Subject: New chest of drawers for the bedroom range

Hello,

We need a low, wide chest of drawers for our painted bedroom range. It should look traditional: warm white, on legs, with aged-brass pulls. We expect to sell about 2,000 a year. It is a premium piece, so the feel of the drawers matters more than the last saving in cost.

It needs seven drawers. At least four must take two stacks of folded jumpers side by side, each 270 mm wide and 300 mm deep. Owners should be able to divide some drawers for small things and change their minds later. Plan for 10 kg in a large drawer, 5 kg in a small one and 40 kg spread over the top, which may sag 1.5 mm. Drawers must open at least 220 mm, need no more than 40 N with 10 kg inside, and not fall out.

It may be up to 1,650 mm wide, 530 mm deep and 950 mm high, handles included. Leave 150 mm clear underneath for cleaning. Floors can be 8 mm out of level, and rooms are dry in winter and damp in summer. It is delivered assembled and carried by two people, so please keep it under 80 kg empty.

Children climb on furniture. Following ASTM F2057, it must not tip with 267 N on the front edge of an open top drawer, all drawers open and the rear feet on an 11 mm strip. We want that with the drawers full, and without wall fixings. Wall straps to ASTM F3096 must still be supplied.

The maker is a joinery works with a small metal shop. Its lathe takes nothing longer than 650 mm, and it cannot die-cast thick, solid pieces.

Regards,
Bedroom furniture buying

The designer's answer:

**What the brief asks of the structure**

Full drawers hold about 600 N: five large at 100 N and two small at 50 N. The top carries another 400 N. The hardest case is the child. The chest tips about the front edge of the front glides, 12.5 mm behind the post faces. With a drawer 245 mm out, the load acts 258 mm ahead of that line, or 279 mm once the 11 mm strip tilts the chest, so it must resist 267 N × 279 mm = 74 N·m while its own open drawers pull it forward.

**Main choices**

| Question | Chosen | Alternative and why it loses |
|---|---|---|
| Seven drawers | Rows of 3, 2 and 2, at 195 mm pitch | Four rows within 950 mm: about 180 mm pitch, so boxes 15 mm shallower, and another frame to carry |
| Stability | Steel bar at the rear | Chest 530 mm deep with the same boxes, no bar: about 240 N by estimate, under 267 |
| Travel | 245 mm | Full 370 mm: lever grows to 404 mm, so at most 294 × 279 / 404 = 203 N |
| Guides | Ball slides under the drawer | Wooden runners: a 5 kg drawer with 10 kg inside, at friction 0.3, needs 44 N |
| Case | Posts, rails and web frames | 18 mm MDF shelves: 7.4 kg each, against about 5 kg for a frame |

**Keeping it upright**

The bar is 1300 × 25 × 35 mm and weighs 8.9 kg. It stands against the back, 415 mm behind the tipping line: 87.6 N × 415 mm = 36 N·m. Making the case 50 mm deeper round the same boxes moves the other 89 kg back by 25 mm at most, which gives 22 N·m. With the bar, I estimate that it takes 294 N to tip the chest with full drawers and raised rear feet. That is only 10% over the target, so the sum must be redone with weighed parts before release; if it falls short, the bar must be made heavier.

The boxes are 370 mm long and leave 44 mm behind them when shut. The bar uses that space and stays 14 mm clear of the slides.

Two wall straps hang on steel bridges screwed into the top rear rail. At 267 N a bridge bends with 133.5 N × 17 mm on a 14 × 2.5 mm section, or 156 MPa, against 235 MPa yield.

**Drawers that run under load**

A wide box is 605 × 340 mm inside, enough for two stacks of jumpers. Its bottom lies on two concealed slides. Hooks enter the drawer back and a screw holds each slide's tongue under the inner front. The out-stop is inside the slide, so nothing in the drawer can foul it. Side-mounted slides would need full-depth walls between the drawers; here a 50 mm deep upright is enough.

Each show front is screwed to a separate dovetailed box. The M4 handle screws pass through both layers, 30 mm in all, and a washer, and leave 8.75 mm of thread in the pull. Wide drawers have two bails each, and the top row has knobs. The handles reach 16 mm ahead of the posts, inside the top's 20 mm overhang.

**Carrying the middle of a 1,320 mm span**

The long rails are 105 × 18 mm, except the top front one at 131 × 18 mm. In the lower two rows a central upright passes the front load down to the lowest rail. Without a foot there, about 320 N at mid-span would bend that rail and the apron glued under it by about 3.7 mm (I ≈ 350,000 mm⁴, E ≈ 12 GPa), and drop the inner ends of the drawer fronts by more than the width of a 3 mm gap. So a fifth foot stands in the middle.

At the rear there are no uprights. A rail holding two full drawers takes about 110 N, half of it near mid-span, and would sag nearly 5 mm on its own. The 12 mm back is therefore screwed to every rear rail at four places and works as a deep web. It also stops sideways racking; the end panels stop racking from front to rear.

**Legs, damp and uneven floors**

A post and leg in one piece would be 808 mm long, over the lathe's 650 mm. The leg is turned separately and glued into the post with a 22 × 50 mm tenon. Each foot has an M6 glide. It gives 10 mm of adjustment and keeps 10 mm of thread engaged.

The wide surfaces are MDF or plywood, which hardly move with humidity. The widest solid boards are the 152 mm high box parts, with at least 20 mm of room above them.

**Pieces, materials and processes**

| Pieces | Material | Process and what it asks |
|---|---|---|
| Top, end panels | MDF, painted | Sawn, routed; inside corners keep the cutter's radius |
| Back | MDF | Sawn, drilled; stock thickness |
| Show fronts | Plywood, painted | Sawn, jig-drilled |
| Front mouldings | Pine, painted | Moulded, mitred; one profile for all 28 |
| Posts | Maple, painted | Planed, routed, bored; round groove ends |
| Legs, centre foot | Maple, painted | Turned, the legs then fluted; open coves on the legs |
| Rails, apron, uprights, bearers, cleats, foot block | Maple, painted where seen | Moulded or planed, cut, bored; constant sections |
| Box sides, inner fronts, backs | Cherry, stained and varnished | One dovetail cutter; tails as round as their sockets |
| Drawer bottoms, dust panels | Plywood, 6 mm | Sawn |
| Bails, pull posts | Zinc, brass plated | Die-cast; draft and cored backs |
| Knobs | Brass | Turned, as the 31 mm solid head is too thick to cast here |
| Counterweight | Mild steel, painted | Sawn from flat bar, drilled |

**Bought in**

Fourteen slides rated at 30 kg a pair, five glides with inserts, two strap sets, dowels, screws and washers. Five spring-loaded organisers divide three drawers and lift out.

**Order of assembly**

1. Glue up the web frames round their dust panels and screw on the slides. Fit the apron, centre foot and bar to the lowest.
2. Glue up each end with its posts, rails, bearers, panel and legs.
3. Stack the frames, uprights and top front rail, and close the ends onto the dowels with the top rear rail between them.
4. Screw the cleats up into the lowest frame, then fix the top from below, through the open back.
5. Fit the finished drawers from the top row down.
6. Screw on the back and straps.

**Check against the brief**

| Target | Verdict |
|---|---|
| 1,650 × 530 × 950 mm | Met: 1,460 × 480 × 835; 845 with the glides 10 mm out |
| 150 mm clear below | Met: 178 between the feet |
| Seven drawers, jumper stacks in four | Met: 605 × 340 mm inside, with the organisers lifted out |
| Drawers that can be divided | Met with loose organisers |
| Opening 220 mm, captive | Met: 245 mm to the stop |
| 40 N to open | To be tested; estimate 8 to 24 N |
| Drawer loads | To be tested; about 15 kg on a 30 kg pair of slides |
| 40 kg on top, 1.5 mm sag | To be tested; reckoned at about 1 mm |
| 8 mm uneven floor | Met: 10 mm |
| Dry and damp rooms | To be tested |
| 267 N without tipping | To be tested; estimate 294 N |
| Wall straps | To be tested; bridge at 156 MPa |
| Under 80 kg | **Missed: 98 kg** |
| Cost | Not costed |
| 2,000 a year | Not shown; machine and casting hours per chest to be worked out |

The mass is the main trade-off. Leaving out the bar would save half of the excess and fail the tipping case. For carrying, each drawer comes out after two screws are undone. The chest must therefore be packed and carried with its drawers out: the five large ones, at about 5 kg each, already bring it down to about 73 kg. Whole, it stays at 98 kg, so before release the buyer must say whether the drawers may be fitted in the room.

Other weak spots:
- The tipping load plus a full drawer is about 42 kg on one 30 kg pair of slides. That overload needs its own test before release, with the 267 N on the front edge of a fully open drawer. If the slides fail it, all fourteen must change to a stronger type that fits the same space and passes; they may cost more and add mass, so the tipping estimate must then be worked out again. The model still has the slides rated at 30 kg a pair.
- With a drawer fully open, the rear 151 mm of its box stays behind the post faces.
- Panel grooves have only 0.2 mm of room, so sheet thickness must be controlled.
- Turned brass knobs and routed end panels take more work than cast or plain ones.

design.py (build123d, millimetres) builds the pieces and their assembly, and ends with product, the parts list, where each made piece names the folder of its shop programs. Part 1 of 2:

FILE: design.py
"""Seven-drawer painted dresser. The posts' front faces lie at y = 0."""
from math import asin, cos, degrees, radians, sin, tan

from build123d import *


# Top
HEIGHT, TOP_T = 835, 22
OVERHANG, REAR_OVERHANG = 20, 8
TOP_STEP_W, TOP_STEP_H, NOSE_R = 9, 2, 8

# Posts and legs
CASE_W, CASE_D, POST, POST_Z = 1420, 452, 50, 168
POST_EDGE_R, POMMEL_R = 1.5, 5
LEG_TENON_D, LEG_TENON_L = 22, 50  # the leg is separate, as the lathe takes only 650 mm
LEG_TOP_R, LEG_NECK_R, LEG_SHOULDER_R, LEG_ANKLE_R, LEG_RING_R, LEG_TOE_R = 20, 17, 22.5, 16, 18, 14
LEG_NECK_Z, LEG_SHOULDER_Z, LEG_RING_Z, LEG_BEAD_R, LEG_BEAD_Z = 137, 126, 30, 16, 15
FLUTES, FLUTE_D, FLUTE_DEPTH, FLUTE_Z = 8, 8, 1.5, (46, 116)
FOOT_TOP_R, FOOT_TENON_D = 22, 25  # the centre foot's tenon goes through a block into the lowest rail
BLOCK_W, BLOCK_D, BLOCK_SCREW_GRID = 140, 76, (84, 36, 2, 2)
LEVELLER_D, LEVELLER_H, STUD_D, STUD_L = 25, 5, 6, 20  # levelling glide M6 x 20
INSERT_D, INSERT_L, INSERT_HOLE, INSERT_HOLE_DEPTH = 10, 25, 8.5, 28  # screw-in insert M6 x 25
CASE_TOP = HEIGHT - TOP_T
INNER = CASE_W / 2 - POST
POST_H = CASE_TOP - POST_Z
LEG_H = POST_Z - LEVELLER_H
FOOT_Y = POST + BLOCK_D / 2

# Ends
END_RAIL_Z, END_RAIL_H = 178, 54
END_RAIL_T = POST  # end rails and bearers lie flush with the posts' inner faces, and take the web frames
PANEL_T, PANEL_RECESS, BORDER_W, BORDER_H, FIELD_DEPTH, BORDER_R = 15, 14, 42, 28, 7, 3
GROOVE_DEPTH, END_GROOVE_DEPTH, TENON_SHOULDER = 10, 8, 10
PLAY, CORNER_R, NOTCH_R = 0.2, 3, 5  # glue room, and the cutters' radii in joints
BEARER_H, BEARER_DOWELS = 50, (-16, 16)
CLEAT_W, CLEAT_SCREWS = 34, (-80, 80)  # a cleat screws the lowest frame to each end
END_SPAN = CASE_D - 2 * POST
TENON_L = GROOVE_DEPTH - 0.5
BEARER_T = POST - PANEL_RECESS - PANEL_T

# Web frames; LEVELS are their top faces
RAIL_T, ROW_PITCH, FIRST_LEVEL, SETBACK = 18, 195, 218, 26
APRON_Y = 4
DIVIDER_T, DIVIDER_D, DIVIDER_X = 18, 50, 300
RAIL_W, CROSS_RAIL_W = 105, 50
PLY_T, DUST_Z = 6, 7
BACK_T, REBATE_W = 12, 20
DOWEL_D, DOWEL_L, LONG_DOWEL_L, DOWEL_DEPTH, DOWEL_YS = 8, 40, 60, 25, (38, 64)
DOWEL_OUT, POST_DOWEL_Y, BEARER_DOWEL_Y = 16, 39, 95  # two dowels stand out of each end of a long rail
LEVELS = [FIRST_LEVEL + row * ROW_PITCH for row in range(3)]
TOP_RAIL_Z = CASE_TOP - RAIL_T
RAIL_ZS = [z - RAIL_T for z in LEVELS] + [TOP_RAIL_Z]
RAIL_MIDS = [z + RAIL_T / 2 for z in RAIL_ZS]
RAIL_L = 2 * INNER
FRONT_RAIL_REAR = SETBACK + RAIL_W
BACK_Y = CASE_D - BACK_T
REAR_RAIL_Y = BACK_Y - RAIL_W
CROSS_SPAN = REAR_RAIL_Y - FRONT_RAIL_REAR
CROSS_X = INNER - CROSS_RAIL_W / 2
UNDER_H = RAIL_ZS[0] - END_RAIL_Z  # of the apron, cleats and foot block, under the lowest frame
FRONT_DOWEL_YS = (POST_DOWEL_Y, BEARER_DOWEL_Y)
REAR_DOWEL_YS = tuple(CASE_D - y for y in FRONT_DOWEL_YS)
BEARER_DOWEL_ZS = [z + dz for z in RAIL_MIDS[1:3] for dz in BEARER_DOWELS]
DIVIDER_XS = [[0], [0], [-DIVIDER_X, DIVIDER_X]]
DIVIDER_HS = [above - level for level, above in zip(LEVELS, RAIL_ZS[1:])]

# A flat steel bar on the lowest rear rail balances the open drawers and a climbing child (ASTM F2057)
WEIGHT_W, WEIGHT_H, WEIGHT_L, WEIGHT_SCREW_XS = 25, 35, 1300, (-480, -120, 120, 480)
WEIGHT_Y = BACK_Y - WEIGHT_W / 2

# Screw holes (clearance, countersink, pilot) for 3.5, 3 and 4 mm screws
CLEAR, SINK, PILOT, PILOT_DEPTH, SHORT_PILOT_DEPTH = 3.8, 7.2, 2.5, 15, 11.5
BACK_CLEAR, BACK_SINK, BACK_PILOT, BACK_PILOT_DEPTH = 3.2, 6.2, 2.1, 19
CASE_CLEAR, CASE_SINK, CASE_PILOT, CASE_PILOT_DEPTH = 4.4, 8.2, 2.8, 18
TOP_SCREW_XS, BACK_SCREW_XS = (-560, -200, 200, 560), (-555, -185, 185, 555)
FRONT_SCREW_Y, REAR_SCREW_Y = 88, 388
END_SCREWS, END_SCREW_INSET = (-152, 0, 152), 10  # through each upper end rail into the top
TIE_SCREWS, TIE_INSET = (-152, 152), 22  # through each cleat into the long rails
POST_SCREW_X = INNER + REBATE_W / 2
POST_SCREW_ZS = [z + (ROW_PITCH - RAIL_T) / 2 for z in LEVELS]
TOP_SCREWS = [(x, y) for x in TOP_SCREW_XS for y in (FRONT_SCREW_Y, REAR_SCREW_Y)] + [
    (s * (INNER + END_SCREW_INSET), CASE_D / 2 + y) for s in (-1, 1) for y in END_SCREWS]
FRONT_TIES, REAR_TIES = [[(s * (INNER - TIE_INSET), CASE_D / 2 + y) for s in (-1, 1)] for y in TIE_SCREWS]
BLOCK_SCREWS = [(place.position.X, FOOT_Y + place.position.Y) for place in GridLocations(*BLOCK_SCREW_GRID)]
BACK_SCREWS = [(x, z) for z in RAIL_MIDS for x in BACK_SCREW_XS] + [
    (s * POST_SCREW_X, z) for s in (-1, 1) for z in POST_SCREW_ZS]

# Wall straps (ASTM F3096), each on a bridge with two screws; the owner screws the free end to a stud
BRACKET_W, BRACKET_H, BRACKET_T, BRACKET_RISE, BRACKET_PITCH, BRACKET_XS = 58, 14, 2.5, 3, 44, (-400, 400)
STRAP_W, STRAP_T, STRAP_L, STRAP_EYE = 20, 1.2, 250, 5.5
BRACKET_SCREW_D, BRACKET_SCREW_L, BRACKET_PILOT, BRACKET_PILOT_DEPTH = 4.2, 38, 3, 25
BRACKET_SCREWS = [(x + s * BRACKET_PITCH / 2, RAIL_MIDS[3]) for x in BRACKET_XS for s in (-1, 1)]

# Drawer fronts
GAP, FRONT_DROP, SLAB_T, LIPPING = 3, 8, 15, 6
MOULDING_W, MOULDING_LIP, MOULDING_SLOPE, BEAD_H = 22, 3, 13, 4.5
BEAD_R, COVE_R = 1.5, 10
FRONT_H = ROW_PITCH - GAP
FRONT_W = {"wide": INNER - 1.5 * GAP, "centre": 2 * DIVIDER_X - GAP, "narrow": INNER - DIVIDER_X - 1.5 * GAP}
WIDE_X, NARROW_X = (INNER - GAP / 2) / 2, (INNER + DIVIDER_X - GAP / 2) / 2
APRON_TOP = FIRST_LEVEL - FRONT_DROP - GAP
DRAWERS = [  # name, size, row, middle, how far it stands open
    ("bottom left", "wide", 0, -WIDE_X, 235), ("bottom right", "wide", 0, WIDE_X, 235),
    ("middle left", "wide", 1, -WIDE_X, 166), ("middle right", "wide", 1, WIDE_X, 161),
    ("top left", "narrow", 2, -NARROW_X, 101), ("top centre", "centre", 2, 0, 103),
    ("top right", "narrow", 2, NARROW_X, 97)]

# Drawer boxes; heights are from the box's lower edge
BOX_H, BOX_D, BOX_LIFT, SIDE_T, SIDE_EDGE_R, BOX_INSET = 152, 370, 5, 12, 1.5, 13
END_T, BOTTOM_GROOVE, FIXING_INSET = 15, 5, 45
TAILS, TAIL_D, TAIL_L, TAIL_ANGLE, TAIL_CENTRE = 5, 17, 10, 14, 3  # half-blind dovetails
BOX_W = {size: w - 2 * BOX_INSET for size, w in FRONT_W.items()}
BOX_INSIDE = BOX_D - 2 * END_T
TAIL_PITCH = 2 * (TAIL_D - TAIL_L * tan(radians(TAIL_ANGLE)))
TAIL_YS = [BOX_H / 2 + (i - (TAILS - 1) / 2) * TAIL_PITCH for i in range(TAILS)]
PARTITION_H, PARTITION_T, BLADE_T, BLADE_L, PARTITION_FOOT_W, PARTITION_FOOT_T = 100, 16, 10, 75, 42, 4
# White organisers: place from the drawer's middle, and turn
PARTITIONS = {"bottom left": [(-65, 0), (103, 0)], "middle right": [(-103, 0), (103, 0)], "top centre": [(0, 180)]}

# Two concealed ball-bearing slides under each drawer, of nominal length 380 for a 370 box. The drawer's bottom lies
# on the carriages; their hooks go into its back, and their tongues are screwed under its inner front
STROKE, SLIDE_INSET = 245, 32
SLIDE_W, SLIDE_H, SLIDE_T, STEM_W, BALL_ROOM = 20, 22, 1.5, 5, 0.1
FLANGE_W, FLANGE_T, FLANGE_PITCH, FLANGE_SCREW_YS = 46, 2, 32, (110, 392)
HOOK_HOLE, HOOK_DEPTH, HOOK_RISE, LUG_W, LUG_L = 6, 10, 14, 4, 10
TRACK_START, TRACK_END = END_T + 2 * FLANGE_T, BOX_D + 5
BOTTOM_Z = SLIDE_H - BOX_LIFT
SLIDE_XS = {size: (SLIDE_INSET - w / 2, w / 2 - SLIDE_INSET) for size, w in BOX_W.items()}

# Knobs and pulls, on M4 screws
KNOB_D, KNOB_H, KNOB_RIM_Z, KNOB_NECK_D, KNOB_X = 31, 27, 22, 11, 140
ROSE_D, ROSE_H, PILLAR_D, PILLAR_H, PIVOT_H = 28, 6, 9, 23, 17
PULL_X, PULL_RISE, PULL_CENTRES = 186, 12, 108
BAIL_W, BAIL_T = 7, 5.8  # the arms are oval, thin enough from front to back to cast sound
BAIL_DROP, ARM_ANGLE, UPPER_BEND, LOWER_BEND, GRIP_D, GRIP_L = 24, 80, 7, 13, 9.5, 49
PIN_D, EYE_D, END_PLAY = 4, 4.3, 0.4
HEEL_W, HEEL_DROP, HEEL_L, HEEL_TIP_D = 4, 6, 11.45, 2.8  # two heels stop the falling bail on the rosettes
M4, M4_CORE, M4_CLEAR, M4_TAP_DEPTH, M4_DRILL_DEPTH = 4, 3.3, 5, 11.2, 12.4  # for ISO 7045 M4 x 40
WASHER_D, WASHER_BORE, WASHER_T = 15, 4.3, 1.25  # wide washers, which keep the screws from crushing the wood
HOLLOW_D, HOLLOW_DEPTH, GRIP_HOLLOW_W = 23, 2, 3.5  # cored backs of the castings
HARDWARE = {  # screw places from the middle of a front
    "wide": [(s * PULL_X + t * PULL_CENTRES / 2, PULL_RISE) for s in (-1, 1) for t in (-1, 1)],
    "centre": [(-KNOB_X, 0), (KNOB_X, 0)], "narrow": [(0, 0)]}
FRONT_MID = FRONT_H / 2 - FRONT_DROP - BOX_LIFT
BAIL_SWING = degrees(asin((PIVOT_H - GRIP_D / 2) / BAIL_DROP))  # past upright, until the grip meets the front

UP = (Align.CENTER, Align.CENTER, Align.MIN)
DOWN = (Align.CENTER, Align.CENTER, Align.MAX)
FROM_EDGE = (Align.CENTER, Align.MIN, Align.MIN)


# Moulded sections, as (y, z) outlines

def mirrored(half):
    return half + [(-y, z) for y, z in reversed(half)]


def grooved_edge(y, inward):
    """A frame rail's edge from below, with the groove for tongues and dust panels."""
    low, high, floor = DUST_Z, DUST_Z + PLY_T + PLAY, y + inward * GROOVE_DEPTH
    return [(y, 0), (y, low), (floor, low), (floor, high), (y, high), (y, RAIL_T)]


def end_rail_section(height):
    """Outer face at z = 0; the panel's groove opens toward y = height."""
    floor, inner = height - END_GROOVE_DEPTH, PANEL_RECESS + PANEL_T + PLAY
    return [(0, 0), (height, 0), (height, PANEL_RECESS), (floor, PANEL_RECESS), (floor, inner),
            (height, inner), (height, END_RAIL_T), (0, END_RAIL_T)]


def rectangle(y0, y1, height):
    return [(y0, 0), (y1, 0), (y1, height), (y0, height)]


FRONT_RAIL = [(SETBACK, RAIL_T), (SETBACK, 0)] + grooved_edge(FRONT_RAIL_REAR, -1)
REAR_RAIL = [(BACK_Y, RAIL_T), (BACK_Y, 0)] + grooved_edge(REAR_RAIL_Y, 1)
CROSS_RAIL = mirrored(grooved_edge(CROSS_RAIL_W / 2, -1))
APRON = [(APRON_Y, 0), (POST, 0), (POST, UNDER_H), (SETBACK, UNDER_H),
         (SETBACK, APRON_TOP - END_RAIL_Z), (APRON_Y, APRON_TOP - END_RAIL_Z)]
MOULDING = [(0, 0), (LIPPING, 0), (LIPPING, SLAB_T), (MOULDING_W, SLAB_T),
            (MOULDING_W, SLAB_T + BEAD_H, BEAD_R), (MOULDING_SLOPE, SLAB_T + BEAD_H, COVE_R),
            (MOULDING_LIP, SETBACK), (0, SETBACK)]


def profile(corners):
    """A face from its corners; a third number rounds that corner."""
    with BuildSketch() as outline:
        Polygon(*[corner[:2] for corner in corners], align=None)
        for x, y, r in (corner for corner in corners if len(corner) == 3):
            fillet(outline.vertices().sort_by_distance((x, y, 0))[0], r)
    return outline.sketch


def moulded(section, length):
    """A length of a moulded section along x."""
    with BuildPart() as strip:
        with BuildSketch(Plane.YZ):
            add(profile(section))
        extrude(amount=length / 2, both=True)
    return strip.part


def notches(x, y, height):
    """The two corners beyond +-x and before y, which leave a rail's shoulders."""
    with BuildPart() as corners:
        with BuildSketch():
            with Locations((x + POST / 2, y - POST), (-x - POST / 2, y - POST)):
                RectangleRounded(POST, 2 * POST, NOTCH_R)
        extrude(amount=height)
    return corners.part


def row_drawers(row):
    return [(size, x) for _, size, r, x, _ in DRAWERS if r == row]


def flange_screws(row, y):
    return [(x + slide + s * FLANGE_PITCH / 2, y)
            for size, x in row_drawers(row) for slide in SLIDE_XS[size] for s in (-1, 1)]


def from_below(points, z=0):
    return [Location((x, y, z), (180, 0, 0)) for x, y in points]


def both_ends(length, points):
    """Places on the two ends of a piece that lies along x."""
    return [Location((s * length / 2, y, z), (0, 90, 0)) for s in (-1, 1) for y, z in points]


def dowel_places(level):
    """Dowels of the dividers under and over a rail; level 3 is the top rail."""
    xs = {x for row in DIVIDER_XS[max(level - 1, 0):level + 1] for x in row}
    return [(x, y) for x in sorted(xs) for y in DOWEL_YS]


def fixing_places(size):
    return [(s * (BOX_W[size] / 2 - FIXING_INSET), 0) for s in (-1, 1)]


# The case

def make_top():
    width, depth = CASE_W + 2 * OVERHANG, CASE_D + OVERHANG + REAR_OVERHANG
    with BuildPart() as top:
        with Locations((0, -OVERHANG)):
            Box(width, depth, TOP_T - TOP_STEP_H, align=FROM_EDGE)
        fillet([e for e in top.edges() - top.edges().filter_by(Axis.Z) if e.center().Y < CASE_D], NOSE_R)
        with Locations((0, TOP_STEP_W - OVERHANG)):
            Box(width - 2 * TOP_STEP_W, depth - TOP_STEP_W, TOP_T, align=FROM_EDGE)
        with Locations(*TOP_SCREWS):
            Hole(CASE_PILOT / 2, CASE_PILOT_DEPTH)
    return top.part


PANEL_X = PANEL_RECESS + (PANEL_T + PLAY) / 2 - POST / 2  # the groove's middle, inward from the post's axis
POST_GROOVE_Z = END_RAIL_Z + TENON_SHOULDER - NOTCH_R - CORNER_R - POST_Z
REBATE_Z = RAIL_ZS[0] - NOTCH_R - POST_Z


def post_dowels(inward, front):
    """Dowel holes in a post: on its inner face for long rails and apron, and beside its groove for the bearers."""
    toward, rails = 1 if front else -1, RAIL_MIDS + [END_RAIL_Z + UNDER_H / 2] * front
    return ([(inward * POST / 2, toward * (POST_DOWEL_Y - POST / 2), z - POST_Z) for z in rails],
            [(inward * (POST - BEARER_T) / 2, toward * POST / 2, z - POST_Z) for z in BEARER_DOWEL_ZS])


def make_post(inward, front):
    """inward is 1 on the left and -1 on the right."""
    with BuildPart() as post:
        Box(POST, POST, POST_H, align=UP)
        fillet(post.edges().group_by(Axis.Z)[0], POMMEL_R)
        with BuildSketch():
            RectangleRounded(POST, POST, POST_EDGE_R)
        extrude(amount=POST_H, mode=Mode.INTERSECT)
        Hole(LEG_TENON_D / 2, LEG_TENON_L + 2)
        with BuildSketch(Plane.XZ.offset(-POST / 2 if front else POST / 2)):
            with Locations((inward * PANEL_X, POST_GROOVE_Z + POST_H / 2)):
                RectangleRounded(PANEL_T + PLAY, POST_H, CORNER_R)
        extrude(amount=GROOVE_DEPTH, both=True, mode=Mode.SUBTRACT)
        rails, bearers = post_dowels(inward, front)
        with Locations(*[Location(at, (0, 90, 0)) for at in rails], *[Location(at, (90, 0, 0)) for at in bearers]):
            Hole(DOWEL_D / 2, DOWEL_OUT + 1)
        if not front:
            with BuildSketch(Plane.YZ.offset(inward * POST / 2)):
                with Locations((POST / 2, REBATE_Z + POST_H / 2)):
                    RectangleRounded(2 * BACK_T, POST_H, NOTCH_R)
            extrude(amount=REBATE_W, both=True, mode=Mode.SUBTRACT)
            with Locations(Plane.XZ.offset(BACK_T - POST / 2)):
                with Locations(*[(inward * (POST - REBATE_W) / 2, z - POST_Z) for z in POST_SCREW_ZS]):
                    Hole(BACK_PILOT / 2, BACK_PILOT_DEPTH)
    return post.part


# Turned outlines from the toe up: (r, z), and the radius of an arc that ends there (+ bulges, - is a cove)
LEG = [(LEG_TOE_R - 2, 0, 0), (LEG_TOE_R, 2, 2), (LEG_BEAD_R - 1, LEG_BEAD_Z - 3, 0), (LEG_BEAD_R, LEG_BEAD_Z, 6),
       (LEG_BEAD_R - 0.5, LEG_BEAD_Z + 2, 6), (LEG_ANKLE_R + 0.5, LEG_RING_Z - 5, 0),
       (LEG_RING_R, LEG_RING_Z, 6), (LEG_ANKLE_R, LEG_RING_Z + 5, 6), (LEG_SHOULDER_R, LEG_SHOULDER_Z, 0),
       (LEG_NECK_R + 2, LEG_SHOULDER_Z + 4, 0), (LEG_NECK_R, LEG_NECK_Z, -12), (LEG_TOP_R, LEG_H - 3, -90),
       (LEG_TOP_R, LEG_H, 0)]
FOOT_H, FOOT_TENON_L = END_RAIL_Z - LEVELLER_H, UNDER_H + RAIL_T - 1
FOOT = [(LEG_TOE_R - 2, 0, 0), (LEG_TOE_R, 2, 2), (FOOT_TOP_R, FOOT_H, 0)]
FLUTE_LINE = [(LEG_ANKLE_R + (LEG_SHOULDER_R - LEG_ANKLE_R) * (z - LEG_RING_Z - 5) / (LEG_SHOULDER_Z - LEG_RING_Z - 5)
               + FLUTE_D / 2 - FLUTE_DEPTH, z) for z in FLUTE_Z]


def turned(outline):
    """The solid that an outline sweeps about z."""
    with BuildPart() as body:
        with BuildSketch(Plane.XZ):
            with BuildLine():
                first = last = (0, outline[0][1])
                for r, z, arc in outline:
                    RadiusArc(last, (r, z), -arc) if arc else Line(last, (r, z))
                    last = (r, z)
                Polyline(*([last] if last[0] else []), (0, last[1]), first)
            make_face()
        revolve(axis=Axis.Z)
    return body.part


def tenoned(outline, d, length):
    """A leg's outline, carried on round its tenon."""
    z, r = outline[-1][1], (d - PLAY / 2) / 2
    return outline + [(r, z, 0), (r, z + length - 1, 0), (r - 1, z + length, 0)]


def make_leg():
    (r0, z0), (r1, z1) = FLUTE_LINE
    with BuildPart() as flute:
        with BuildSketch(Plane.XZ):
            SlotCenterPoint(((r0 + r1) / 2, (z0 + z1) / 2), (r1, z1), FLUTE_D)
            split(bisect_by=Plane((r0, z0, 0), z_dir=(z0 - z1, r1 - r0, 0)))
        revolve(axis=Axis((r0, 0, z0), (r1 - r0, 0, z1 - z0)))
    with BuildPart() as leg:
        add(turned(tenoned(LEG, LEG_TENON_D, LEG_TENON_L)))
        with PolarLocations(0, FLUTES, 180 / FLUTES):
            add(flute.part, mode=Mode.SUBTRACT)
        Hole(INSERT_HOLE / 2, INSERT_HOLE_DEPTH)
    return leg.part


def make_centre_foot():
    with BuildPart() as foot:
        add(turned(tenoned(FOOT, FOOT_TENON_D, FOOT_TENON_L)))
        Hole(INSERT_HOLE / 2, INSERT_HOLE_DEPTH)
    return foot.part


def make_foot_block():
    with BuildPart() as block:
        Box(BLOCK_W, BLOCK_D, UNDER_H, align=DOWN)
        Hole(FOOT_TENON_D / 2)
        with GridLocations(*BLOCK_SCREW_GRID):
            CounterSinkHole(CASE_CLEAR / 2, CASE_SINK / 2, counter_sink_angle=90)
    return block.part


BEARER_HOLES = (BEARER_DOWEL_Y - CASE_D / 2, CASE_D / 2 - BEARER_DOWEL_Y)  # along an end rail or a bearer

def end_rail(height, dowel_y):
    """Grooved, tenoned, and bored for the long rails' dowels."""
    with BuildPart() as rail:
        add(moulded(end_rail_section(height), END_SPAN))
        with Locations((0, 0, PANEL_RECESS)):
            Box(END_SPAN + 2 * TENON_L, height - END_GROOVE_DEPTH, PANEL_T, align=FROM_EDGE)
        with Locations(*[(x, dowel_y, END_RAIL_T) for x in BEARER_HOLES]):
            Hole(DOWEL_D / 2, DOWEL_OUT + 1)
    return rail.part

def make_lower_end_rail():
    with BuildPart() as rail:
        add(end_rail(END_RAIL_H, UNDER_H + RAIL_T / 2))
        add(notches(END_SPAN / 2, TENON_SHOULDER, END_RAIL_T), mode=Mode.SUBTRACT)
        with Locations(*[(x, UNDER_H / 2, END_RAIL_T) for x in CLEAT_SCREWS]):
            Hole(CASE_PILOT / 2, CASE_PILOT_DEPTH)
    return rail.part


def make_upper_end_rail():
    with BuildPart() as rail:
        add(end_rail(RAIL_T, RAIL_T / 2))
        with Locations(*[Location((x, RAIL_T, END_RAIL_T - END_SCREW_INSET), (-90, 0, 0)) for x in END_SCREWS]):
            CounterSinkHole(CASE_CLEAR / 2, CASE_SINK / 2, counter_sink_angle=90)
    return rail.part


def make_bearer():
    """Dowelled between the posts and glued to the panel; it goes in either way round."""
    with BuildPart() as bearer:
        Box(END_SPAN, BEARER_H, BEARER_T)
        with Locations(*[(x, 0) for x in BEARER_HOLES]):
            Hole(DOWEL_D / 2)
        with Locations(*both_ends(END_SPAN, [(y, 0) for y in BEARER_DOWELS])):
            Hole(DOWEL_D / 2, DOWEL_DEPTH)
    return bearer.part


def make_cleat():
    """It lies against the end rail at z = 0, and under the frame at y = UNDER_H."""
    with BuildPart() as cleat:
        Box(END_SPAN, UNDER_H, CLEAT_W, align=FROM_EDGE)
        with Locations(*[(x, UNDER_H / 2, CLEAT_W) for x in CLEAT_SCREWS],
                       *[Location((x, 0, TIE_INSET), (90, 0, 0)) for x in TIE_SCREWS]):
            CounterSinkHole(CASE_CLEAR / 2, CASE_SINK / 2, counter_sink_angle=90)
    return cleat.part


OPENING_H = TOP_RAIL_Z - END_RAIL_Z - END_RAIL_H
PANEL_W, PANEL_H = END_SPAN + 2 * TENON_L, OPENING_H + 2 * (END_GROOVE_DEPTH - 0.5)
FIELD_W, FIELD_H = END_SPAN - 2 * BORDER_W, OPENING_H - 2 * BORDER_H


def make_end_panel():
    with BuildPart() as panel:
        Box(PANEL_H, PANEL_W, PANEL_T, align=DOWN)
        with BuildSketch():
            RectangleRounded(FIELD_H, FIELD_W, CORNER_R)  # the corners keep the cutter's radius
        extrude(amount=-FIELD_DEPTH, mode=Mode.SUBTRACT)
        fillet(panel.faces().sort_by(Axis.Z)[-1].inner_wires()[0].edges(), BORDER_R)
    return panel.part


def long_rail(section, dowel_ys, z=RAIL_T / 2):
    """Cut square to fit between the posts, and bored in both ends."""
    with BuildPart() as rail:
        add(moulded(section, RAIL_L))
        with Locations(*both_ends(RAIL_L, [(y, z) for y in dowel_ys])):
            Hole(DOWEL_D / 2, DOWEL_DEPTH)
    return rail.part


def make_front_rail(level):
    with BuildPart() as rail:
        add(long_rail(FRONT_RAIL if level < 3 else rectangle(0, FRONT_RAIL_REAR, RAIL_T), FRONT_DOWEL_YS))
        with Locations(*dowel_places(level)):
            Hole(DOWEL_D / 2)
        if level < 3:
            with Locations(*flange_screws(level, FLANGE_SCREW_YS[0])):
                Hole(PILOT / 2)
        else:
            with Locations(*from_below([(x, FRONT_SCREW_Y) for x in TOP_SCREW_XS])):
                CounterSinkHole(CASE_CLEAR / 2, CASE_SINK / 2, counter_sink_angle=90)
        if level == 0:
            with Locations((0, FOOT_Y)):
                Hole(FOOT_TENON_D / 2)
            with Locations(*BLOCK_SCREWS, *FRONT_TIES):
                Hole(CASE_PILOT / 2)
    return rail.part


def make_rear_rail(level):
    with BuildPart() as rail:
        add(long_rail(REAR_RAIL if level < 3 else rectangle(REAR_RAIL_Y, BACK_Y, RAIL_T), REAR_DOWEL_YS))
        with Locations(*[Location((x, BACK_Y, RAIL_T / 2), (90, 0, 0)) for x in BACK_SCREW_XS]):
            Hole(BACK_PILOT / 2, BACK_PILOT_DEPTH)
        if level < 3:
            with Locations(*flange_screws(level, FLANGE_SCREW_YS[1])):
                Hole(PILOT / 2)
        else:
            with Locations(*from_below([(x, REAR_SCREW_Y) for x in TOP_SCREW_XS])):
                CounterSinkHole(CASE_CLEAR / 2, CASE_SINK / 2, counter_sink_angle=90)
            with Locations(*[Location((x, BACK_Y, RAIL_T / 2), (90, 0, 0)) for x, _ in BRACKET_SCREWS]):
                Hole(BRACKET_PILOT / 2, BRACKET_PILOT_DEPTH)
        if level == 0:
            with Locations(*[(x, WEIGHT_Y) for x in WEIGHT_SCREW_XS], *REAR_TIES):
                Hole(CASE_PILOT / 2)
    return rail.part


def make_apron():
    return long_rail(APRON, [POST_DOWEL_Y], UNDER_H / 2)


def make_counterweight():
    with BuildPart() as weight:
        Box(WEIGHT_L, WEIGHT_W, WEIGHT_H, align=UP)
        with Locations(*[(x, 0, WEIGHT_H) for x in WEIGHT_SCREW_XS]):
            CounterSinkHole(CASE_CLEAR / 2, CASE_SINK / 2, counter_sink_angle=90)
    return weight.part


def make_cross_rail():
    with BuildPart() as rail:
        add(moulded(CROSS_RAIL, CROSS_SPAN))
        with Locations((0, 0, DUST_Z)):
            Box(CROSS_SPAN + 2 * TENON_L, CROSS_RAIL_W - 2 * GROOVE_DEPTH, PLY_T, align=UP)
    return rail.part


DUST_PANEL = (CROSS_X - CROSS_RAIL_W + 2 * TENON_L, CROSS_SPAN + 2 * TENON_L, PLY_T)


def make_dust_panel():
    with BuildPart() as panel:
        Box(*DUST_PANEL, align=UP)
    return panel.part


def make_divider(row):
    with BuildPart() as divider:
        with Locations((0, SETBACK)):
            Box(DIVIDER_T, DIVIDER_D, DIVIDER_HS[row], align=FROM_EDGE)
        with Locations(*[(0, y, z) for y in DOWEL_YS for z in (0, DIVIDER_HS[row])]):
            Hole(DOWEL_D / 2, DOWEL_DEPTH)
    return divider.part


BACK_W, BACK_H = 2 * (INNER + REBATE_W) - 1, CASE_TOP - RAIL_ZS[0]


def make_back():
    with BuildPart() as back:
        Box(BACK_W, BACK_H, BACK_T, align=FROM_EDGE)
        with Locations(*[(x, z - RAIL_ZS[0], BACK_T) for x, z in BACK_SCREWS]):
            CounterSinkHole(BACK_CLEAR / 2, BACK_SINK / 2, counter_sink_angle=90)
        with Locations(*[(x, z - RAIL_ZS[0]) for x, z in BRACKET_SCREWS]):
            Hole(CASE_CLEAR / 2)
    return back.part


# The drawers

def make_front(size):
    with BuildPart() as front:
        Box(FRONT_W[size] - 2 * LIPPING, FRONT_H - 2 * LIPPING, SLAB_T, align=UP)
        with Locations(*HARDWARE[size]):
            Hole(M4_CLEAR / 2)
        with Locations(*fixing_places(size)):
            Hole(PILOT / 2, SHORT_PILOT_DEPTH)
    return front.part


def make_moulding(length):
    with BuildPart() as moulding:
        add(moulded(MOULDING, length))
        for s in (-1, 1):
            split(bisect_by=Plane((s * length / 2, 0, 0), z_dir=(-s, -1, 0)))
    return moulding.part


def dovetail(d):
    """What the dovetail cutter sweeps: its wide end on z = 0, round about the origin and running out along +x."""
    with BuildPart() as tail:
        with BuildSketch():
            with Locations((TAIL_D / 2, 0)):
                SlotCenterToCenter(TAIL_D, d)
        extrude(amount=TAIL_L, taper=TAIL_ANGLE)
    return tail.part


def make_drawer_side():
    """The inside face is at z = SIDE_T."""
    length = BOX_INSIDE + 2 * TAIL_L
    with BuildPart() as side:
        Box(BOX_INSIDE, BOX_H, SIDE_T, align=FROM_EDGE)
        fillet(side.edges().filter_by(Axis.X), SIDE_EDGE_R)
        with Locations(*[Plane((s * length / 2, y, TAIL_CENTRE), x_dir=(0, 0, -1), z_dir=(-s, 0, 0))
                         for s in (-1, 1) for y in TAIL_YS]):
            add(dovetail(TAIL_D - PLAY))
        Box(length, BOX_H, SIDE_T, align=FROM_EDGE, mode=Mode.INTERSECT)
        with Locations((0, BOTTOM_Z, SIDE_T - BOTTOM_GROOVE)):
            Box(length, PLY_T + PLAY, BOTTOM_GROOVE, align=FROM_EDGE, mode=Mode.SUBTRACT)
    return side.part


WINDOW_W, WINDOW_TOP = SLIDE_W + 2, BOTTOM_Z + CORNER_R  # the slides pass through the back


def box_end(size):
    """An inner front or a back with its sockets and groove; the inside face is at z = END_T."""
    with BuildPart() as end:
        Box(BOX_W[size], BOX_H, END_T, align=FROM_EDGE)
        with Locations(*[Plane((s * (BOX_W[size] / 2 - TAIL_CENTRE), y, END_T - TAIL_L), x_dir=(s, 0, 0), z_dir=(0, 0, 1))
                         for s in (-1, 1) for y in TAIL_YS]):
            add(dovetail(TAIL_D), mode=Mode.SUBTRACT)
        with Locations((0, BOTTOM_Z, END_T - BOTTOM_GROOVE)):
            Box(BOX_W[size], PLY_T + PLAY, BOTTOM_GROOVE, align=FROM_EDGE, mode=Mode.SUBTRACT)
    return end.part


def make_inner_front(size):
    with BuildPart() as front:
        add(box_end(size))
        with Locations((0, FRONT_MID, END_T)):
            with Locations(*HARDWARE[size]):
                Hole(M4_CLEAR / 2)
            with Locations(*fixing_places(size)):
                CounterSinkHole(CLEAR / 2, SINK / 2, counter_sink_angle=90)
        with Locations(*[Location((x, 0, END_T / 2), (90, 0, 0)) for x in SLIDE_XS[size]]):
            Hole(PILOT / 2, PILOT_DEPTH)
    return front.part


def make_drawer_back(size):
    with BuildPart() as back:
        add(box_end(size))
        with BuildSketch():
            with Locations(*[(x, 0) for x in SLIDE_XS[size]]):
                RectangleRounded(WINDOW_W, 2 * WINDOW_TOP, CORNER_R)
        extrude(amount=END_T, mode=Mode.SUBTRACT)
        with Locations(*[(x, BOTTOM_Z + HOOK_RISE) for x in SLIDE_XS[size]]):
            Hole(HOOK_HOLE / 2, HOOK_DEPTH)
    return back.part


def bottom_size(size):
    into = BOTTOM_GROOVE - 0.5
    return BOX_W[size] - 2 * (SIDE_T - into), BOX_INSIDE + 2 * into, PLY_T


def make_drawer_bottom(size):
    with BuildPart() as bottom:
        Box(*bottom_size(size), align=UP)
    return bottom.part


# The hardware

ROSE = [(ROSE_D / 2, 0, 0), (ROSE_D / 2 - 0.05, 2, 0), (ROSE_D / 2 - 2, 3.4, 2), (ROSE_D / 2 - 2.6, 3.5, 0),
        (ROSE_D / 2 - 4, 5, 2)]
PILLAR = ROSE + [(PILLAR_D / 2 + 1.2, ROSE_H, 0), (PILLAR_D / 2 + 0.1, ROSE_H + 1.2, -1.3),
                 (PILLAR_D / 2 - 0.15, PILLAR_H - 1, 0), (PILLAR_D / 2 - 1.2, PILLAR_H, 1.1)]
KNOB = ROSE + [(KNOB_NECK_D / 2 + 3, ROSE_H, 0), (KNOB_NECK_D / 2, 12, -6.5), (KNOB_NECK_D / 2 + 4.5, 18, -6.5),
               (KNOB_D / 2 - 2, KNOB_RIM_Z - 2.8, 0), (KNOB_D / 2, KNOB_RIM_Z, 3), (KNOB_D / 2 - 2, KNOB_RIM_Z + 2.3, 2.4),
               (KNOB_D / 2 - 2.8, KNOB_RIM_Z + 2.4, 0), (KNOB_D / 2 - 4.2, KNOB_RIM_Z + 3.8, 2.2), (0, KNOB_H, 55)]


def make_knob():
    # turned from brass bar, as its solid head is too thick to die-cast
    with BuildPart() as knob:
        add(turned(KNOB))
        Hole(M4_CORE / 2, M4_DRILL_DEPTH)
        Hole(M4 / 2, M4_TAP_DEPTH)
    return knob.part


def pull_post_blank():
    """Hollow under its rosette, and without its holes."""
    with BuildPart() as blank:
        add(turned(PILLAR))
        with BuildSketch():
            Circle(HOLLOW_D / 2)
            Circle(PILLAR_D / 2, mode=Mode.SUBTRACT)
        extrude(amount=HOLLOW_DEPTH, taper=15, mode=Mode.SUBTRACT)
        fillet(blank.faces().filter_by(Plane.XY).sort_by(Axis.Z)[-2].edges(), 0.8)
    return blank.part


def make_pull_post():
    with BuildPart() as post:
        add(pull_post_blank())
        Hole(M4_CORE / 2, M4_DRILL_DEPTH)
        Hole(M4 / 2, M4_TAP_DEPTH)
        with Locations(Location((0, 0, PIVOT_H), (0, 90, 0))):
            Hole(EYE_D / 2, PILLAR_D)
    return post.part


def make_bail():
    """It swings about x and hangs toward -z."""
    shoulder, tip = (PULL_CENTRES - PILLAR_D) / 2 - END_PLAY, (PULL_CENTRES + PILLAR_D) / 2 - 1
    slant, collar = radians(ARM_ANGLE), PIN_D / 2 + 0.6
    straight = (BAIL_DROP - (LOWER_BEND + UPPER_BEND) * (1 - cos(slant))) / sin(slant)
    neck = GRIP_L / 2 + (LOWER_BEND + UPPER_BEND) * sin(slant) + straight * cos(slant)
    with BuildPart() as bail:
        with BuildLine(mode=Mode.PRIVATE) as path:
            root = Line((GRIP_L / 2 - 2, -BAIL_DROP), (GRIP_L / 2, -BAIL_DROP))
            lower = JernArc(root @ 1, root % 1, LOWER_BEND, ARM_ANGLE)
            arm = PolarLine(lower @ 1, straight, ARM_ANGLE)
            JernArc(arm @ 1, arm % 1, UPPER_BEND, -ARM_ANGLE)
        with BuildSketch(Plane.YZ.offset(GRIP_L / 2 - 2)):
            with Locations((0, -BAIL_DROP)):
                Ellipse(BAIL_T / 2, BAIL_W / 2)
        sweep(path=path.line.moved(Rot(90, 0, 0)))
        with BuildSketch(Plane.YZ.offset(neck)):
            Ellipse(BAIL_T / 2, BAIL_W / 2)
        with BuildSketch(Plane.YZ.offset(shoulder - 0.1)):
            Circle(collar)
        loft()
        with Locations(Plane.YZ):
            add(turned([(collar, shoulder - 0.1, 0), (PIN_D / 2, shoulder, 0), (PIN_D / 2, tip - 0.8, 0), (0, tip, 3)]))
            with Locations((0, -BAIL_DROP)):
                add(turned([(GRIP_D / 2, 0, 0), (GRIP_D / 2, GRIP_L / 2 - 1.6, 0), (collar, GRIP_L / 2, 2.4)]))
        mirror(about=Plane.YZ)
        with BuildSketch(Plane.XZ):
            with Locations((0, -BAIL_DROP)):
                SlotOverall(GRIP_L - 4, GRIP_HOLLOW_W)
        extrude(amount=-GRIP_D, taper=-3, mode=Mode.SUBTRACT)
        fillet(bail.faces().filter_by(Plane.XZ).edges(), 1)
        for x in (HEEL_W / 2 + 0.3 - shoulder, shoulder - HEEL_W / 2 - 0.3):
            with BuildSketch(Plane.XZ) as root:
                SlotCenterPoint((x, -HEEL_DROP / 2), (x, -HEEL_DROP), HEEL_W)
            with BuildSketch(Plane.XZ.offset(-HEEL_L)):
                with Locations((x, -HEEL_DROP)):
                    SlotCenterToCenter(0.2, HEEL_TIP_D, rotation=90)
            loft()
            extrude(root.sketch, amount=1.5, taper=20)
    return bail.part


# Bought parts, without their driving recesses

def make_wood_screw(d, length):
    return turned([(0.04 * d, -length, 0), (d / 2, 1.2 * d - length, 0), (d / 2, -d / 2, 0), (d, 0, 0)])


def make_pan_screw(d, length):
    return turned([(0.1 * d, -length, 0), (d / 2, 0.8 * d - length, 0), (d / 2, 0, 0), (0.95 * d, 0, 0),
                   (0.95 * d, 0.48 * d, 0), (0.65 * d, 0.83 * d, 0)])


def make_m4_screw(length):  # ISO 7045
    return turned([(1.55, -length, 0), (2, 0.5 - length, 0), (2, 0, 0), (4, 0, 0), (4, 1.4, 0), (2.45, 3.1, 0)])


def make_washer():
    with BuildPart() as washer:
        Cylinder(WASHER_D / 2, WASHER_T, align=UP)
        Hole(WASHER_BORE / 2)
    return washer.part


def make_dowel(length):
    r = (DOWEL_D - PLAY / 4) / 2
    return turned([(r - 1, 0, 0), (r, 1, 0), (r, length - 1, 0), (r - 1, length, 0)])


def make_slide_track():
    length, head = TRACK_END - TRACK_START, BOX_LIFT + SLIDE_T + BALL_ROOM
    with BuildPart() as track:
        with Locations((0, TRACK_START)):
            Box(FLANGE_W, length, FLANGE_T, align=FROM_EDGE)
            Box(STEM_W, length, head, align=FROM_EDGE)
        with Locations((0, TRACK_START, head)):
            Box(SLIDE_W - 2 * (SLIDE_T + BALL_ROOM), length, SLIDE_H - SLIDE_T - head, align=FROM_EDGE)
        with Locations((0, BOX_D - LUG_L - STROKE, SLIDE_H - LUG_W - 1)):  # the lug's way ends at the out-stop
            Box(LUG_W + 1, STROKE + LUG_L + 2, LUG_W, align=FROM_EDGE, mode=Mode.SUBTRACT)
        with Locations(*[(s * FLANGE_PITCH / 2, y - SETBACK, FLANGE_T) for s in (-1, 1) for y in FLANGE_SCREW_YS]):
            CounterSinkHole(CLEAR / 2, SINK / 2, counter_sink_angle=90)
    return track.part

def make_slide_carriage():
    """A slide's moving member: a channel with a tongue at the front, and a stop lug and a hook at the rear."""
    height = SLIDE_H - BOX_LIFT
    with BuildPart() as carriage:
        with Locations((0, END_T, BOX_LIFT)):
            Box(SLIDE_W, BOX_D + SLIDE_T - END_T, height, align=FROM_EDGE)
        with Locations((0, END_T + FLANGE_T, BOX_LIFT)):
            Box(STEM_W + 1, BOX_D, SLIDE_T, align=FROM_EDGE, mode=Mode.SUBTRACT)
            with Locations((0, 0, SLIDE_T)):
                Box(SLIDE_W - 2 * SLIDE_T, BOX_D, height - 2 * SLIDE_T, align=FROM_EDGE, mode=Mode.SUBTRACT)
        with Locations((0, 0.5, BOX_LIFT - FLANGE_T)):
            Box(SLIDE_W, END_T + FLANGE_T - 0.5, FLANGE_T, align=FROM_EDGE)
        with Locations(*from_below([(0, END_T / 2)], BOX_LIFT - FLANGE_T)):
            CounterSinkHole(CLEAR / 2, SINK / 2, counter_sink_angle=90)
        with Locations((0, BOX_D - LUG_L, SLIDE_H - LUG_W)):
            Box(LUG_W, LUG_L, LUG_W, align=FROM_EDGE)
        with Locations((0, BOX_D, SLIDE_H)):
            Box(SLIDE_W, SLIDE_T, HOOK_RISE + HOOK_HOLE, align=FROM_EDGE)
        with Locations(Location((0, BOX_D, SLIDE_H + HOOK_RISE), (90, 0, 0))):
            r = (HOOK_HOLE - PLAY) / 2
            add(turned([(r, 0, 0), (r, HOOK_DEPTH - 4, 0), (r - 1.5, HOOK_DEPTH - 1, 0)]))
    return carriage.part

def make_insert():
    with BuildPart() as insert:
        Cylinder(INSERT_D / 2, INSERT_L, align=UP)
        Hole(STUD_D / 2)
    return insert.part


def make_leveller():
    return turned([(LEVELLER_D / 2, -LEVELLER_H, 0), (LEVELLER_D / 2, 0, 0), (STUD_D / 2, 0, 0), (STUD_D / 2, STUD_L, 0)])


def make_bracket():
    """A bridge for the strap, with a screw through each foot."""
    span = STRAP_W / 2 + 1
    under = mirrored([(span, BRACKET_RISE), (span + BRACKET_RISE, 0), (BRACKET_W / 2, 0)][::-1])
    with BuildPart() as bracket:
        add(moulded(under + [(y, z + BRACKET_T) for y, z in reversed(under)], BRACKET_H), rotation=(0, 0, 90))
        with GridLocations(BRACKET_PITCH, 0, 2, 1):
            Hole(CASE_CLEAR / 2)
    return bracket.part


def make_strap():
    """Sewn round its bridge, it hangs down the back until its eye is screwed to the wall."""
    with BuildPart() as strap:
        with Locations((0, 0, BRACKET_RISE - STRAP_T)):
            Box(STRAP_W, BRACKET_H + 2 * STRAP_T, BRACKET_T + 2 * STRAP_T, align=UP)
            with Locations((0, -STRAP_L)):
                Box(STRAP_W, STRAP_L, STRAP_T, align=FROM_EDGE)
        with Locations((0, 0, BRACKET_RISE)):
            Box(STRAP_W, BRACKET_H, BRACKET_T, align=UP, mode=Mode.SUBTRACT)
        with Locations((0, STRAP_W - STRAP_L)):
            Hole(STRAP_EYE / 2)
    return strap.part


def make_partition():
    """A telescopic organiser: its spring pushes the two end feet against the box."""
    with BuildPart() as partition:
        Box(BLADE_T, BOX_INSIDE, PARTITION_H - 4, align=UP)
        with Locations((0, BLADE_L - BOX_INSIDE / 2)):
            Box(PARTITION_T, BOX_INSIDE - BLADE_L, PARTITION_H, align=FROM_EDGE)
        with GridLocations(0, BOX_INSIDE - PARTITION_FOOT_T, 1, 2):
            Box(PARTITION_FOOT_W, PARTITION_FOOT_T, PARTITION_H - 4, align=UP)
    return partition.part


# Places, joins and the order of assembly

X, Y, Z = Vector(1, 0, 0), Vector(0, 1, 0), Vector(0, 0, 1)
places, joins, bodies, joints, stops = {}, [], {"case": []}, [], []
slides, end_dowels, end_cross_rails = {}, {-1: [], 1: []}, {-1: [], 1: []}


def put(piece, *where):
    """Notes the places of further copies of a piece, and gives their names."""
    before = len(places.setdefault(piece, []))
    places[piece] += where
    return [f"{piece}-{before + i + 1}" for i in range(len(where))]


def facing(origin, way):
    """A place whose z points that level way, and whose y points up."""
    return Plane(origin, x_dir=Z.cross(way), z_dir=way).location


def join(these, those, how="glue"):
    joins.extend([a, b, how] for a in these for b in those)


def step(copies, way=None, travel=60):
    return {"put": copies, "from": way, "travel": travel} if way else {"put": copies}


def group(name, steps, way=None, travel=60):
    return [{"group": name, "steps": steps}, step(["@" + name], way, travel)]


def leveller_steps(*points):
    feet = [Pos(x, y, LEVELLER_H) for x, y in points]
    inserts, levellers = put("Insert", *feet), put("Leveller", *feet)
    for foot, insert, leveller in zip(feet, inserts, levellers):
        name = leveller.lower().replace("-", " ")
        bodies[name] = [leveller]
        # it is turned with its corner raised, and levels over the first half of this range
        joints.append({"name": name, "type": "screw", "on": "case", "moves": name, "at": foot.position, "axis": -Z,
                       "pitch": 1, "range": [0, 360 * (STUD_L + 1)], "comes_out": True})
        stops.append({"joint": name, "at": 0, "between": [leveller, insert]})
    return [step(inserts, -Z), step(levellers, -Z)]


def dowel_steps(rail, level, ys, z):
    """The dowels in both ends of a long rail."""
    steps = []
    for s in (-1, 1):
        dowels = put("Dowel", *[facing((s * (INNER + DOWEL_OUT), y, z), -s * X) for y in ys])
        join(dowels, rail)
        end_dowels[s] += [([dowel], level, y) for dowel, y in zip(dowels, ys)]
        steps.append(step(dowels, s * X))
    return steps


def long_rails(level):
    """A level's front and rear rail, each with the steps that dowel it."""
    front = put(("Lower", "Middle", "Upper", "Top")[level] + " front rail", Pos(0, 0, RAIL_ZS[level]))
    rear = put(("Lower rear", "Rear", "Upper rear", "Top rear")[level] + " rail", Pos(0, 0, RAIL_ZS[level]))
    return (front, dowel_steps(front, level, FRONT_DOWEL_YS, RAIL_MIDS[level]),
            rear, dowel_steps(rear, level, REAR_DOWEL_YS, RAIL_MIDS[level]))


def slide_steps(row):
    for name, size, _, x, out in (entry for entry in DRAWERS if entry[2] == row):
        seats = [Pos(x + slide, SETBACK, LEVELS[row]) for slide in SLIDE_XS[size]]
        slides[name] = put("Slide track", *seats), put("Slide carriage", *[seat * Pos(0, -out) for seat in seats])
        yield from (step(list(unit), Z) for unit in zip(*slides[name]))
    heads = [Pos(*at, LEVELS[row] + FLANGE_T) for y in FLANGE_SCREW_YS for at in flange_screws(row, y)]
    yield step(put("Slide screw", *heads), Z)


def base_steps(front):
    """What the lowest frame carries: apron, centre foot and counterweight."""
    apron, block = put("Apron", Pos(0, 0, END_RAIL_Z)), put("Foot block", *from_below([(0, FOOT_Y)], END_RAIL_Z))
    foot = put("Centre foot", Pos(0, FOOT_Y, LEVELLER_H))
    join(apron + block + foot, front)
    join(apron + foot, block)
    return [step(apron, -Z), *dowel_steps(apron, 0, [POST_DOWEL_Y], END_RAIL_Z + UNDER_H / 2), step(block, -Z),
            step(put("Block screw", *from_below(BLOCK_SCREWS, END_RAIL_Z)), -Z), step(foot, -Z),
            *leveller_steps((0, FOOT_Y)), step(put("Counterweight", Pos(0, WEIGHT_Y, FIRST_LEVEL)), Z),
            step(put("Long screw", *[Pos(x, WEIGHT_Y, FIRST_LEVEL + WEIGHT_H) for x in WEIGHT_SCREW_XS]), Z)]


def web_frame(level):
    z, mid = RAIL_ZS[level], FRONT_RAIL_REAR + CROSS_SPAN / 2
    front, front_dowels, rear, rear_dowels = long_rails(level)
    cross = put("Cross rail", *[Location((x, mid, z), (0, 0, 90)) for x in (-CROSS_X, 0, CROSS_X)])
    dust = put("Dust panel", *[Pos(s * CROSS_X / 2, mid, z + DUST_Z) for s in (-1, 1)])
    join(cross + dust, front + rear)
    end_cross_rails[-1].append(cross[0])
    end_cross_rails[1].append(cross[2])
    steps = [step(front), step(cross, Y), step(dust, Y, 350), step(rear, Y), *front_dowels, *rear_dowels]
    steps += [*slide_steps(level), *([] if level else base_steps(front))]
    return front, group(f"frame {level + 1}", steps, Z if level else None)


def case_end(s):
    hand, x, inward = "left" if s < 0 else "right", s * (CASE_W - POST) / 2, -s * X
    corners, bearer_x = [(x, POST / 2), (x, CASE_D - POST / 2)], s * (INNER + BEARER_T / 2)
    front, rear = put(f"Front {hand} post", Pos(*corners[0], POST_Z)), put(f"Rear {hand} post", Pos(*corners[1], POST_Z))
    lower = put("Lower end rail", facing((s * CASE_W / 2, CASE_D / 2, END_RAIL_Z), inward))
    upper = put("Upper end rail", facing((s * CASE_W / 2, CASE_D / 2, CASE_TOP), inward) * Rot(0, 0, 180))
    panel = put("End panel", facing((s * (CASE_W / 2 - PANEL_RECESS), CASE_D / 2, TOP_RAIL_Z - OPENING_H / 2), s * X) * Rot(0, 0, 90))
    bearers = put("Bearer", *[facing((bearer_x, CASE_D / 2, z), inward) for z in RAIL_MIDS[1:3]])
    fore, aft = [put("Dowel", *[facing((bearer_x, y, z), way) for z in BEARER_DOWEL_ZS])
                 for y, way in ((POST - DOWEL_OUT, Y), (CASE_D - POST + DOWEL_OUT, -Y))]
    seat = facing((s * INNER, CASE_D / 2, END_RAIL_Z), inward)
    cleat, screws = put("Cleat", seat), put("Long screw", *[seat * Pos(u, UNDER_H / 2, CLEAT_W) for u in CLEAT_SCREWS])
    legs = put("Leg", *[Pos(*corner, LEVELLER_H) for corner in corners])
    side_rails = lower + bearers + upper
    join(lower + upper + panel, front + rear)
    join(side_rails, panel)
    join(cleat, lower)
    join(front, legs[:1] + fore)
    join(rear, legs[1:] + aft)
    join(bearers[:1], fore[:2] + aft[:2])
    join(bearers[1:], fore[2:] + aft[2:])
    for cross, rail in zip(end_cross_rails[s], side_rails):
        join([cross], [rail])
    for dowel, level, y in end_dowels[s]:
        join(dowel, front if y < POST else rear if y > CASE_D - POST else [side_rails[level]])
    steps = [step(front), step(fore, Y), step(lower, Y), step(panel, Y, 400), step(bearers, Y, 400), step(aft, Y),
             step(upper, Z), step(rear, Y), step(legs, -Z), step(cleat, inward), step(screws, inward)]
    return group(f"{hand} end", steps + leveller_steps(*corners), s * X)


def case():
    fronts, frames = zip(*[web_frame(level) for level in range(3)])
    top_front, front_dowels, top_rear, rear_dowels = long_rails(3)
    fronts, frames = fronts + (top_front,), frames + ([step(top_front, Z)] + front_dowels,)
    steps, below = [], {}
    for level, z in enumerate(RAIL_ZS):
        above = {x: put("Upper divider" if level == 2 else "Divider", Pos(x, 0, z + RAIL_T))
                 for x in (DIVIDER_XS[level] if level < 3 else [])}
        before, after = [], []
        for x, y in dowel_places(level):
            if x in below and x in above:
                dowel = put("Long dowel", Pos(x, y, z + (RAIL_T - LONG_DOWEL_L) / 2))
            else:
                dowel = put("Dowel", Pos(x, y, z + 1 if x in above else z + RAIL_T - 1 - DOWEL_L))
            join(dowel, fronts[level] + below.get(x, []) + above.get(x, []))
            (before if x in below else after).append(step(dowel, Z))
        steps += before + frames[level] + after + [step(divider, Z) for divider in above.values()]
        below = above
    steps += case_end(-1) + group("top rear rail", [step(top_rear)] + rear_dowels, X) + case_end(1)
    steps += [step(put("Block screw", *from_below(FRONT_TIES + REAR_TIES, END_RAIL_Z)), -Z),
              step(put("Top", Pos(0, 0, CASE_TOP)), Z)]
    for s in (-1, 1):  # the top's screws go in through the open back
        screws = put("Top screw", *from_below([(x, y) for x, y in TOP_SCREWS if s * x > 0], TOP_RAIL_Z))
        steps.append({"put": screws, "path": [-40 * Z, -s * 30 * X, CASE_D * Y]})
    return fronts, steps


def hardware(name, size, front, face):
    """Knobs or pulls on a front's face, and their screws. Gives the copies fast to the drawer, and the steps."""
    seats = [face * Pos(x, z) for x, z in HARDWARE[size]]
    inside = [seat * Location((0, 0, -SLAB_T - END_T), (180, 0, 0)) for seat in seats]
    washers, screws = put("Washer", *inside), put("Hardware screw", *[seat * Pos(0, 0, WASHER_T) for seat in inside])
    fixing = [step(washers, Y), step(screws, Y)]
    if size != "wide":
        knobs = put("Knob", *seats)
        return knobs + washers + screws, [step(knobs, -Y)] + fixing
    posts, steps = put("Pull post", *seats), []
    for i, s in enumerate((-1, 1)):
        pull, pivot = f"{name} bail {i + 1}", (face * Pos(s * PULL_X, PULL_RISE, PIVOT_H)).position
        bodies[pull] = put("Bail", Pos(pivot))
        joints.append({"name": pull, "type": "hinge", "on": name, "moves": pull, "at": pivot, "axis": -X,
                       "range": [0, 180 + BAIL_SWING], "holds_by": "hand"})
        stops.extend({"joint": pull, "at": end, "between": bodies[pull] + stop}
                     for end, stop in zip(joints[-1]["range"], ([posts[2 * i]], front)))
        steps += group(pull, [step(bodies[pull]), step([posts[2 * i]], -X), step([posts[2 * i + 1]], X)], -Y)
    return posts + washers + screws, steps + fixing
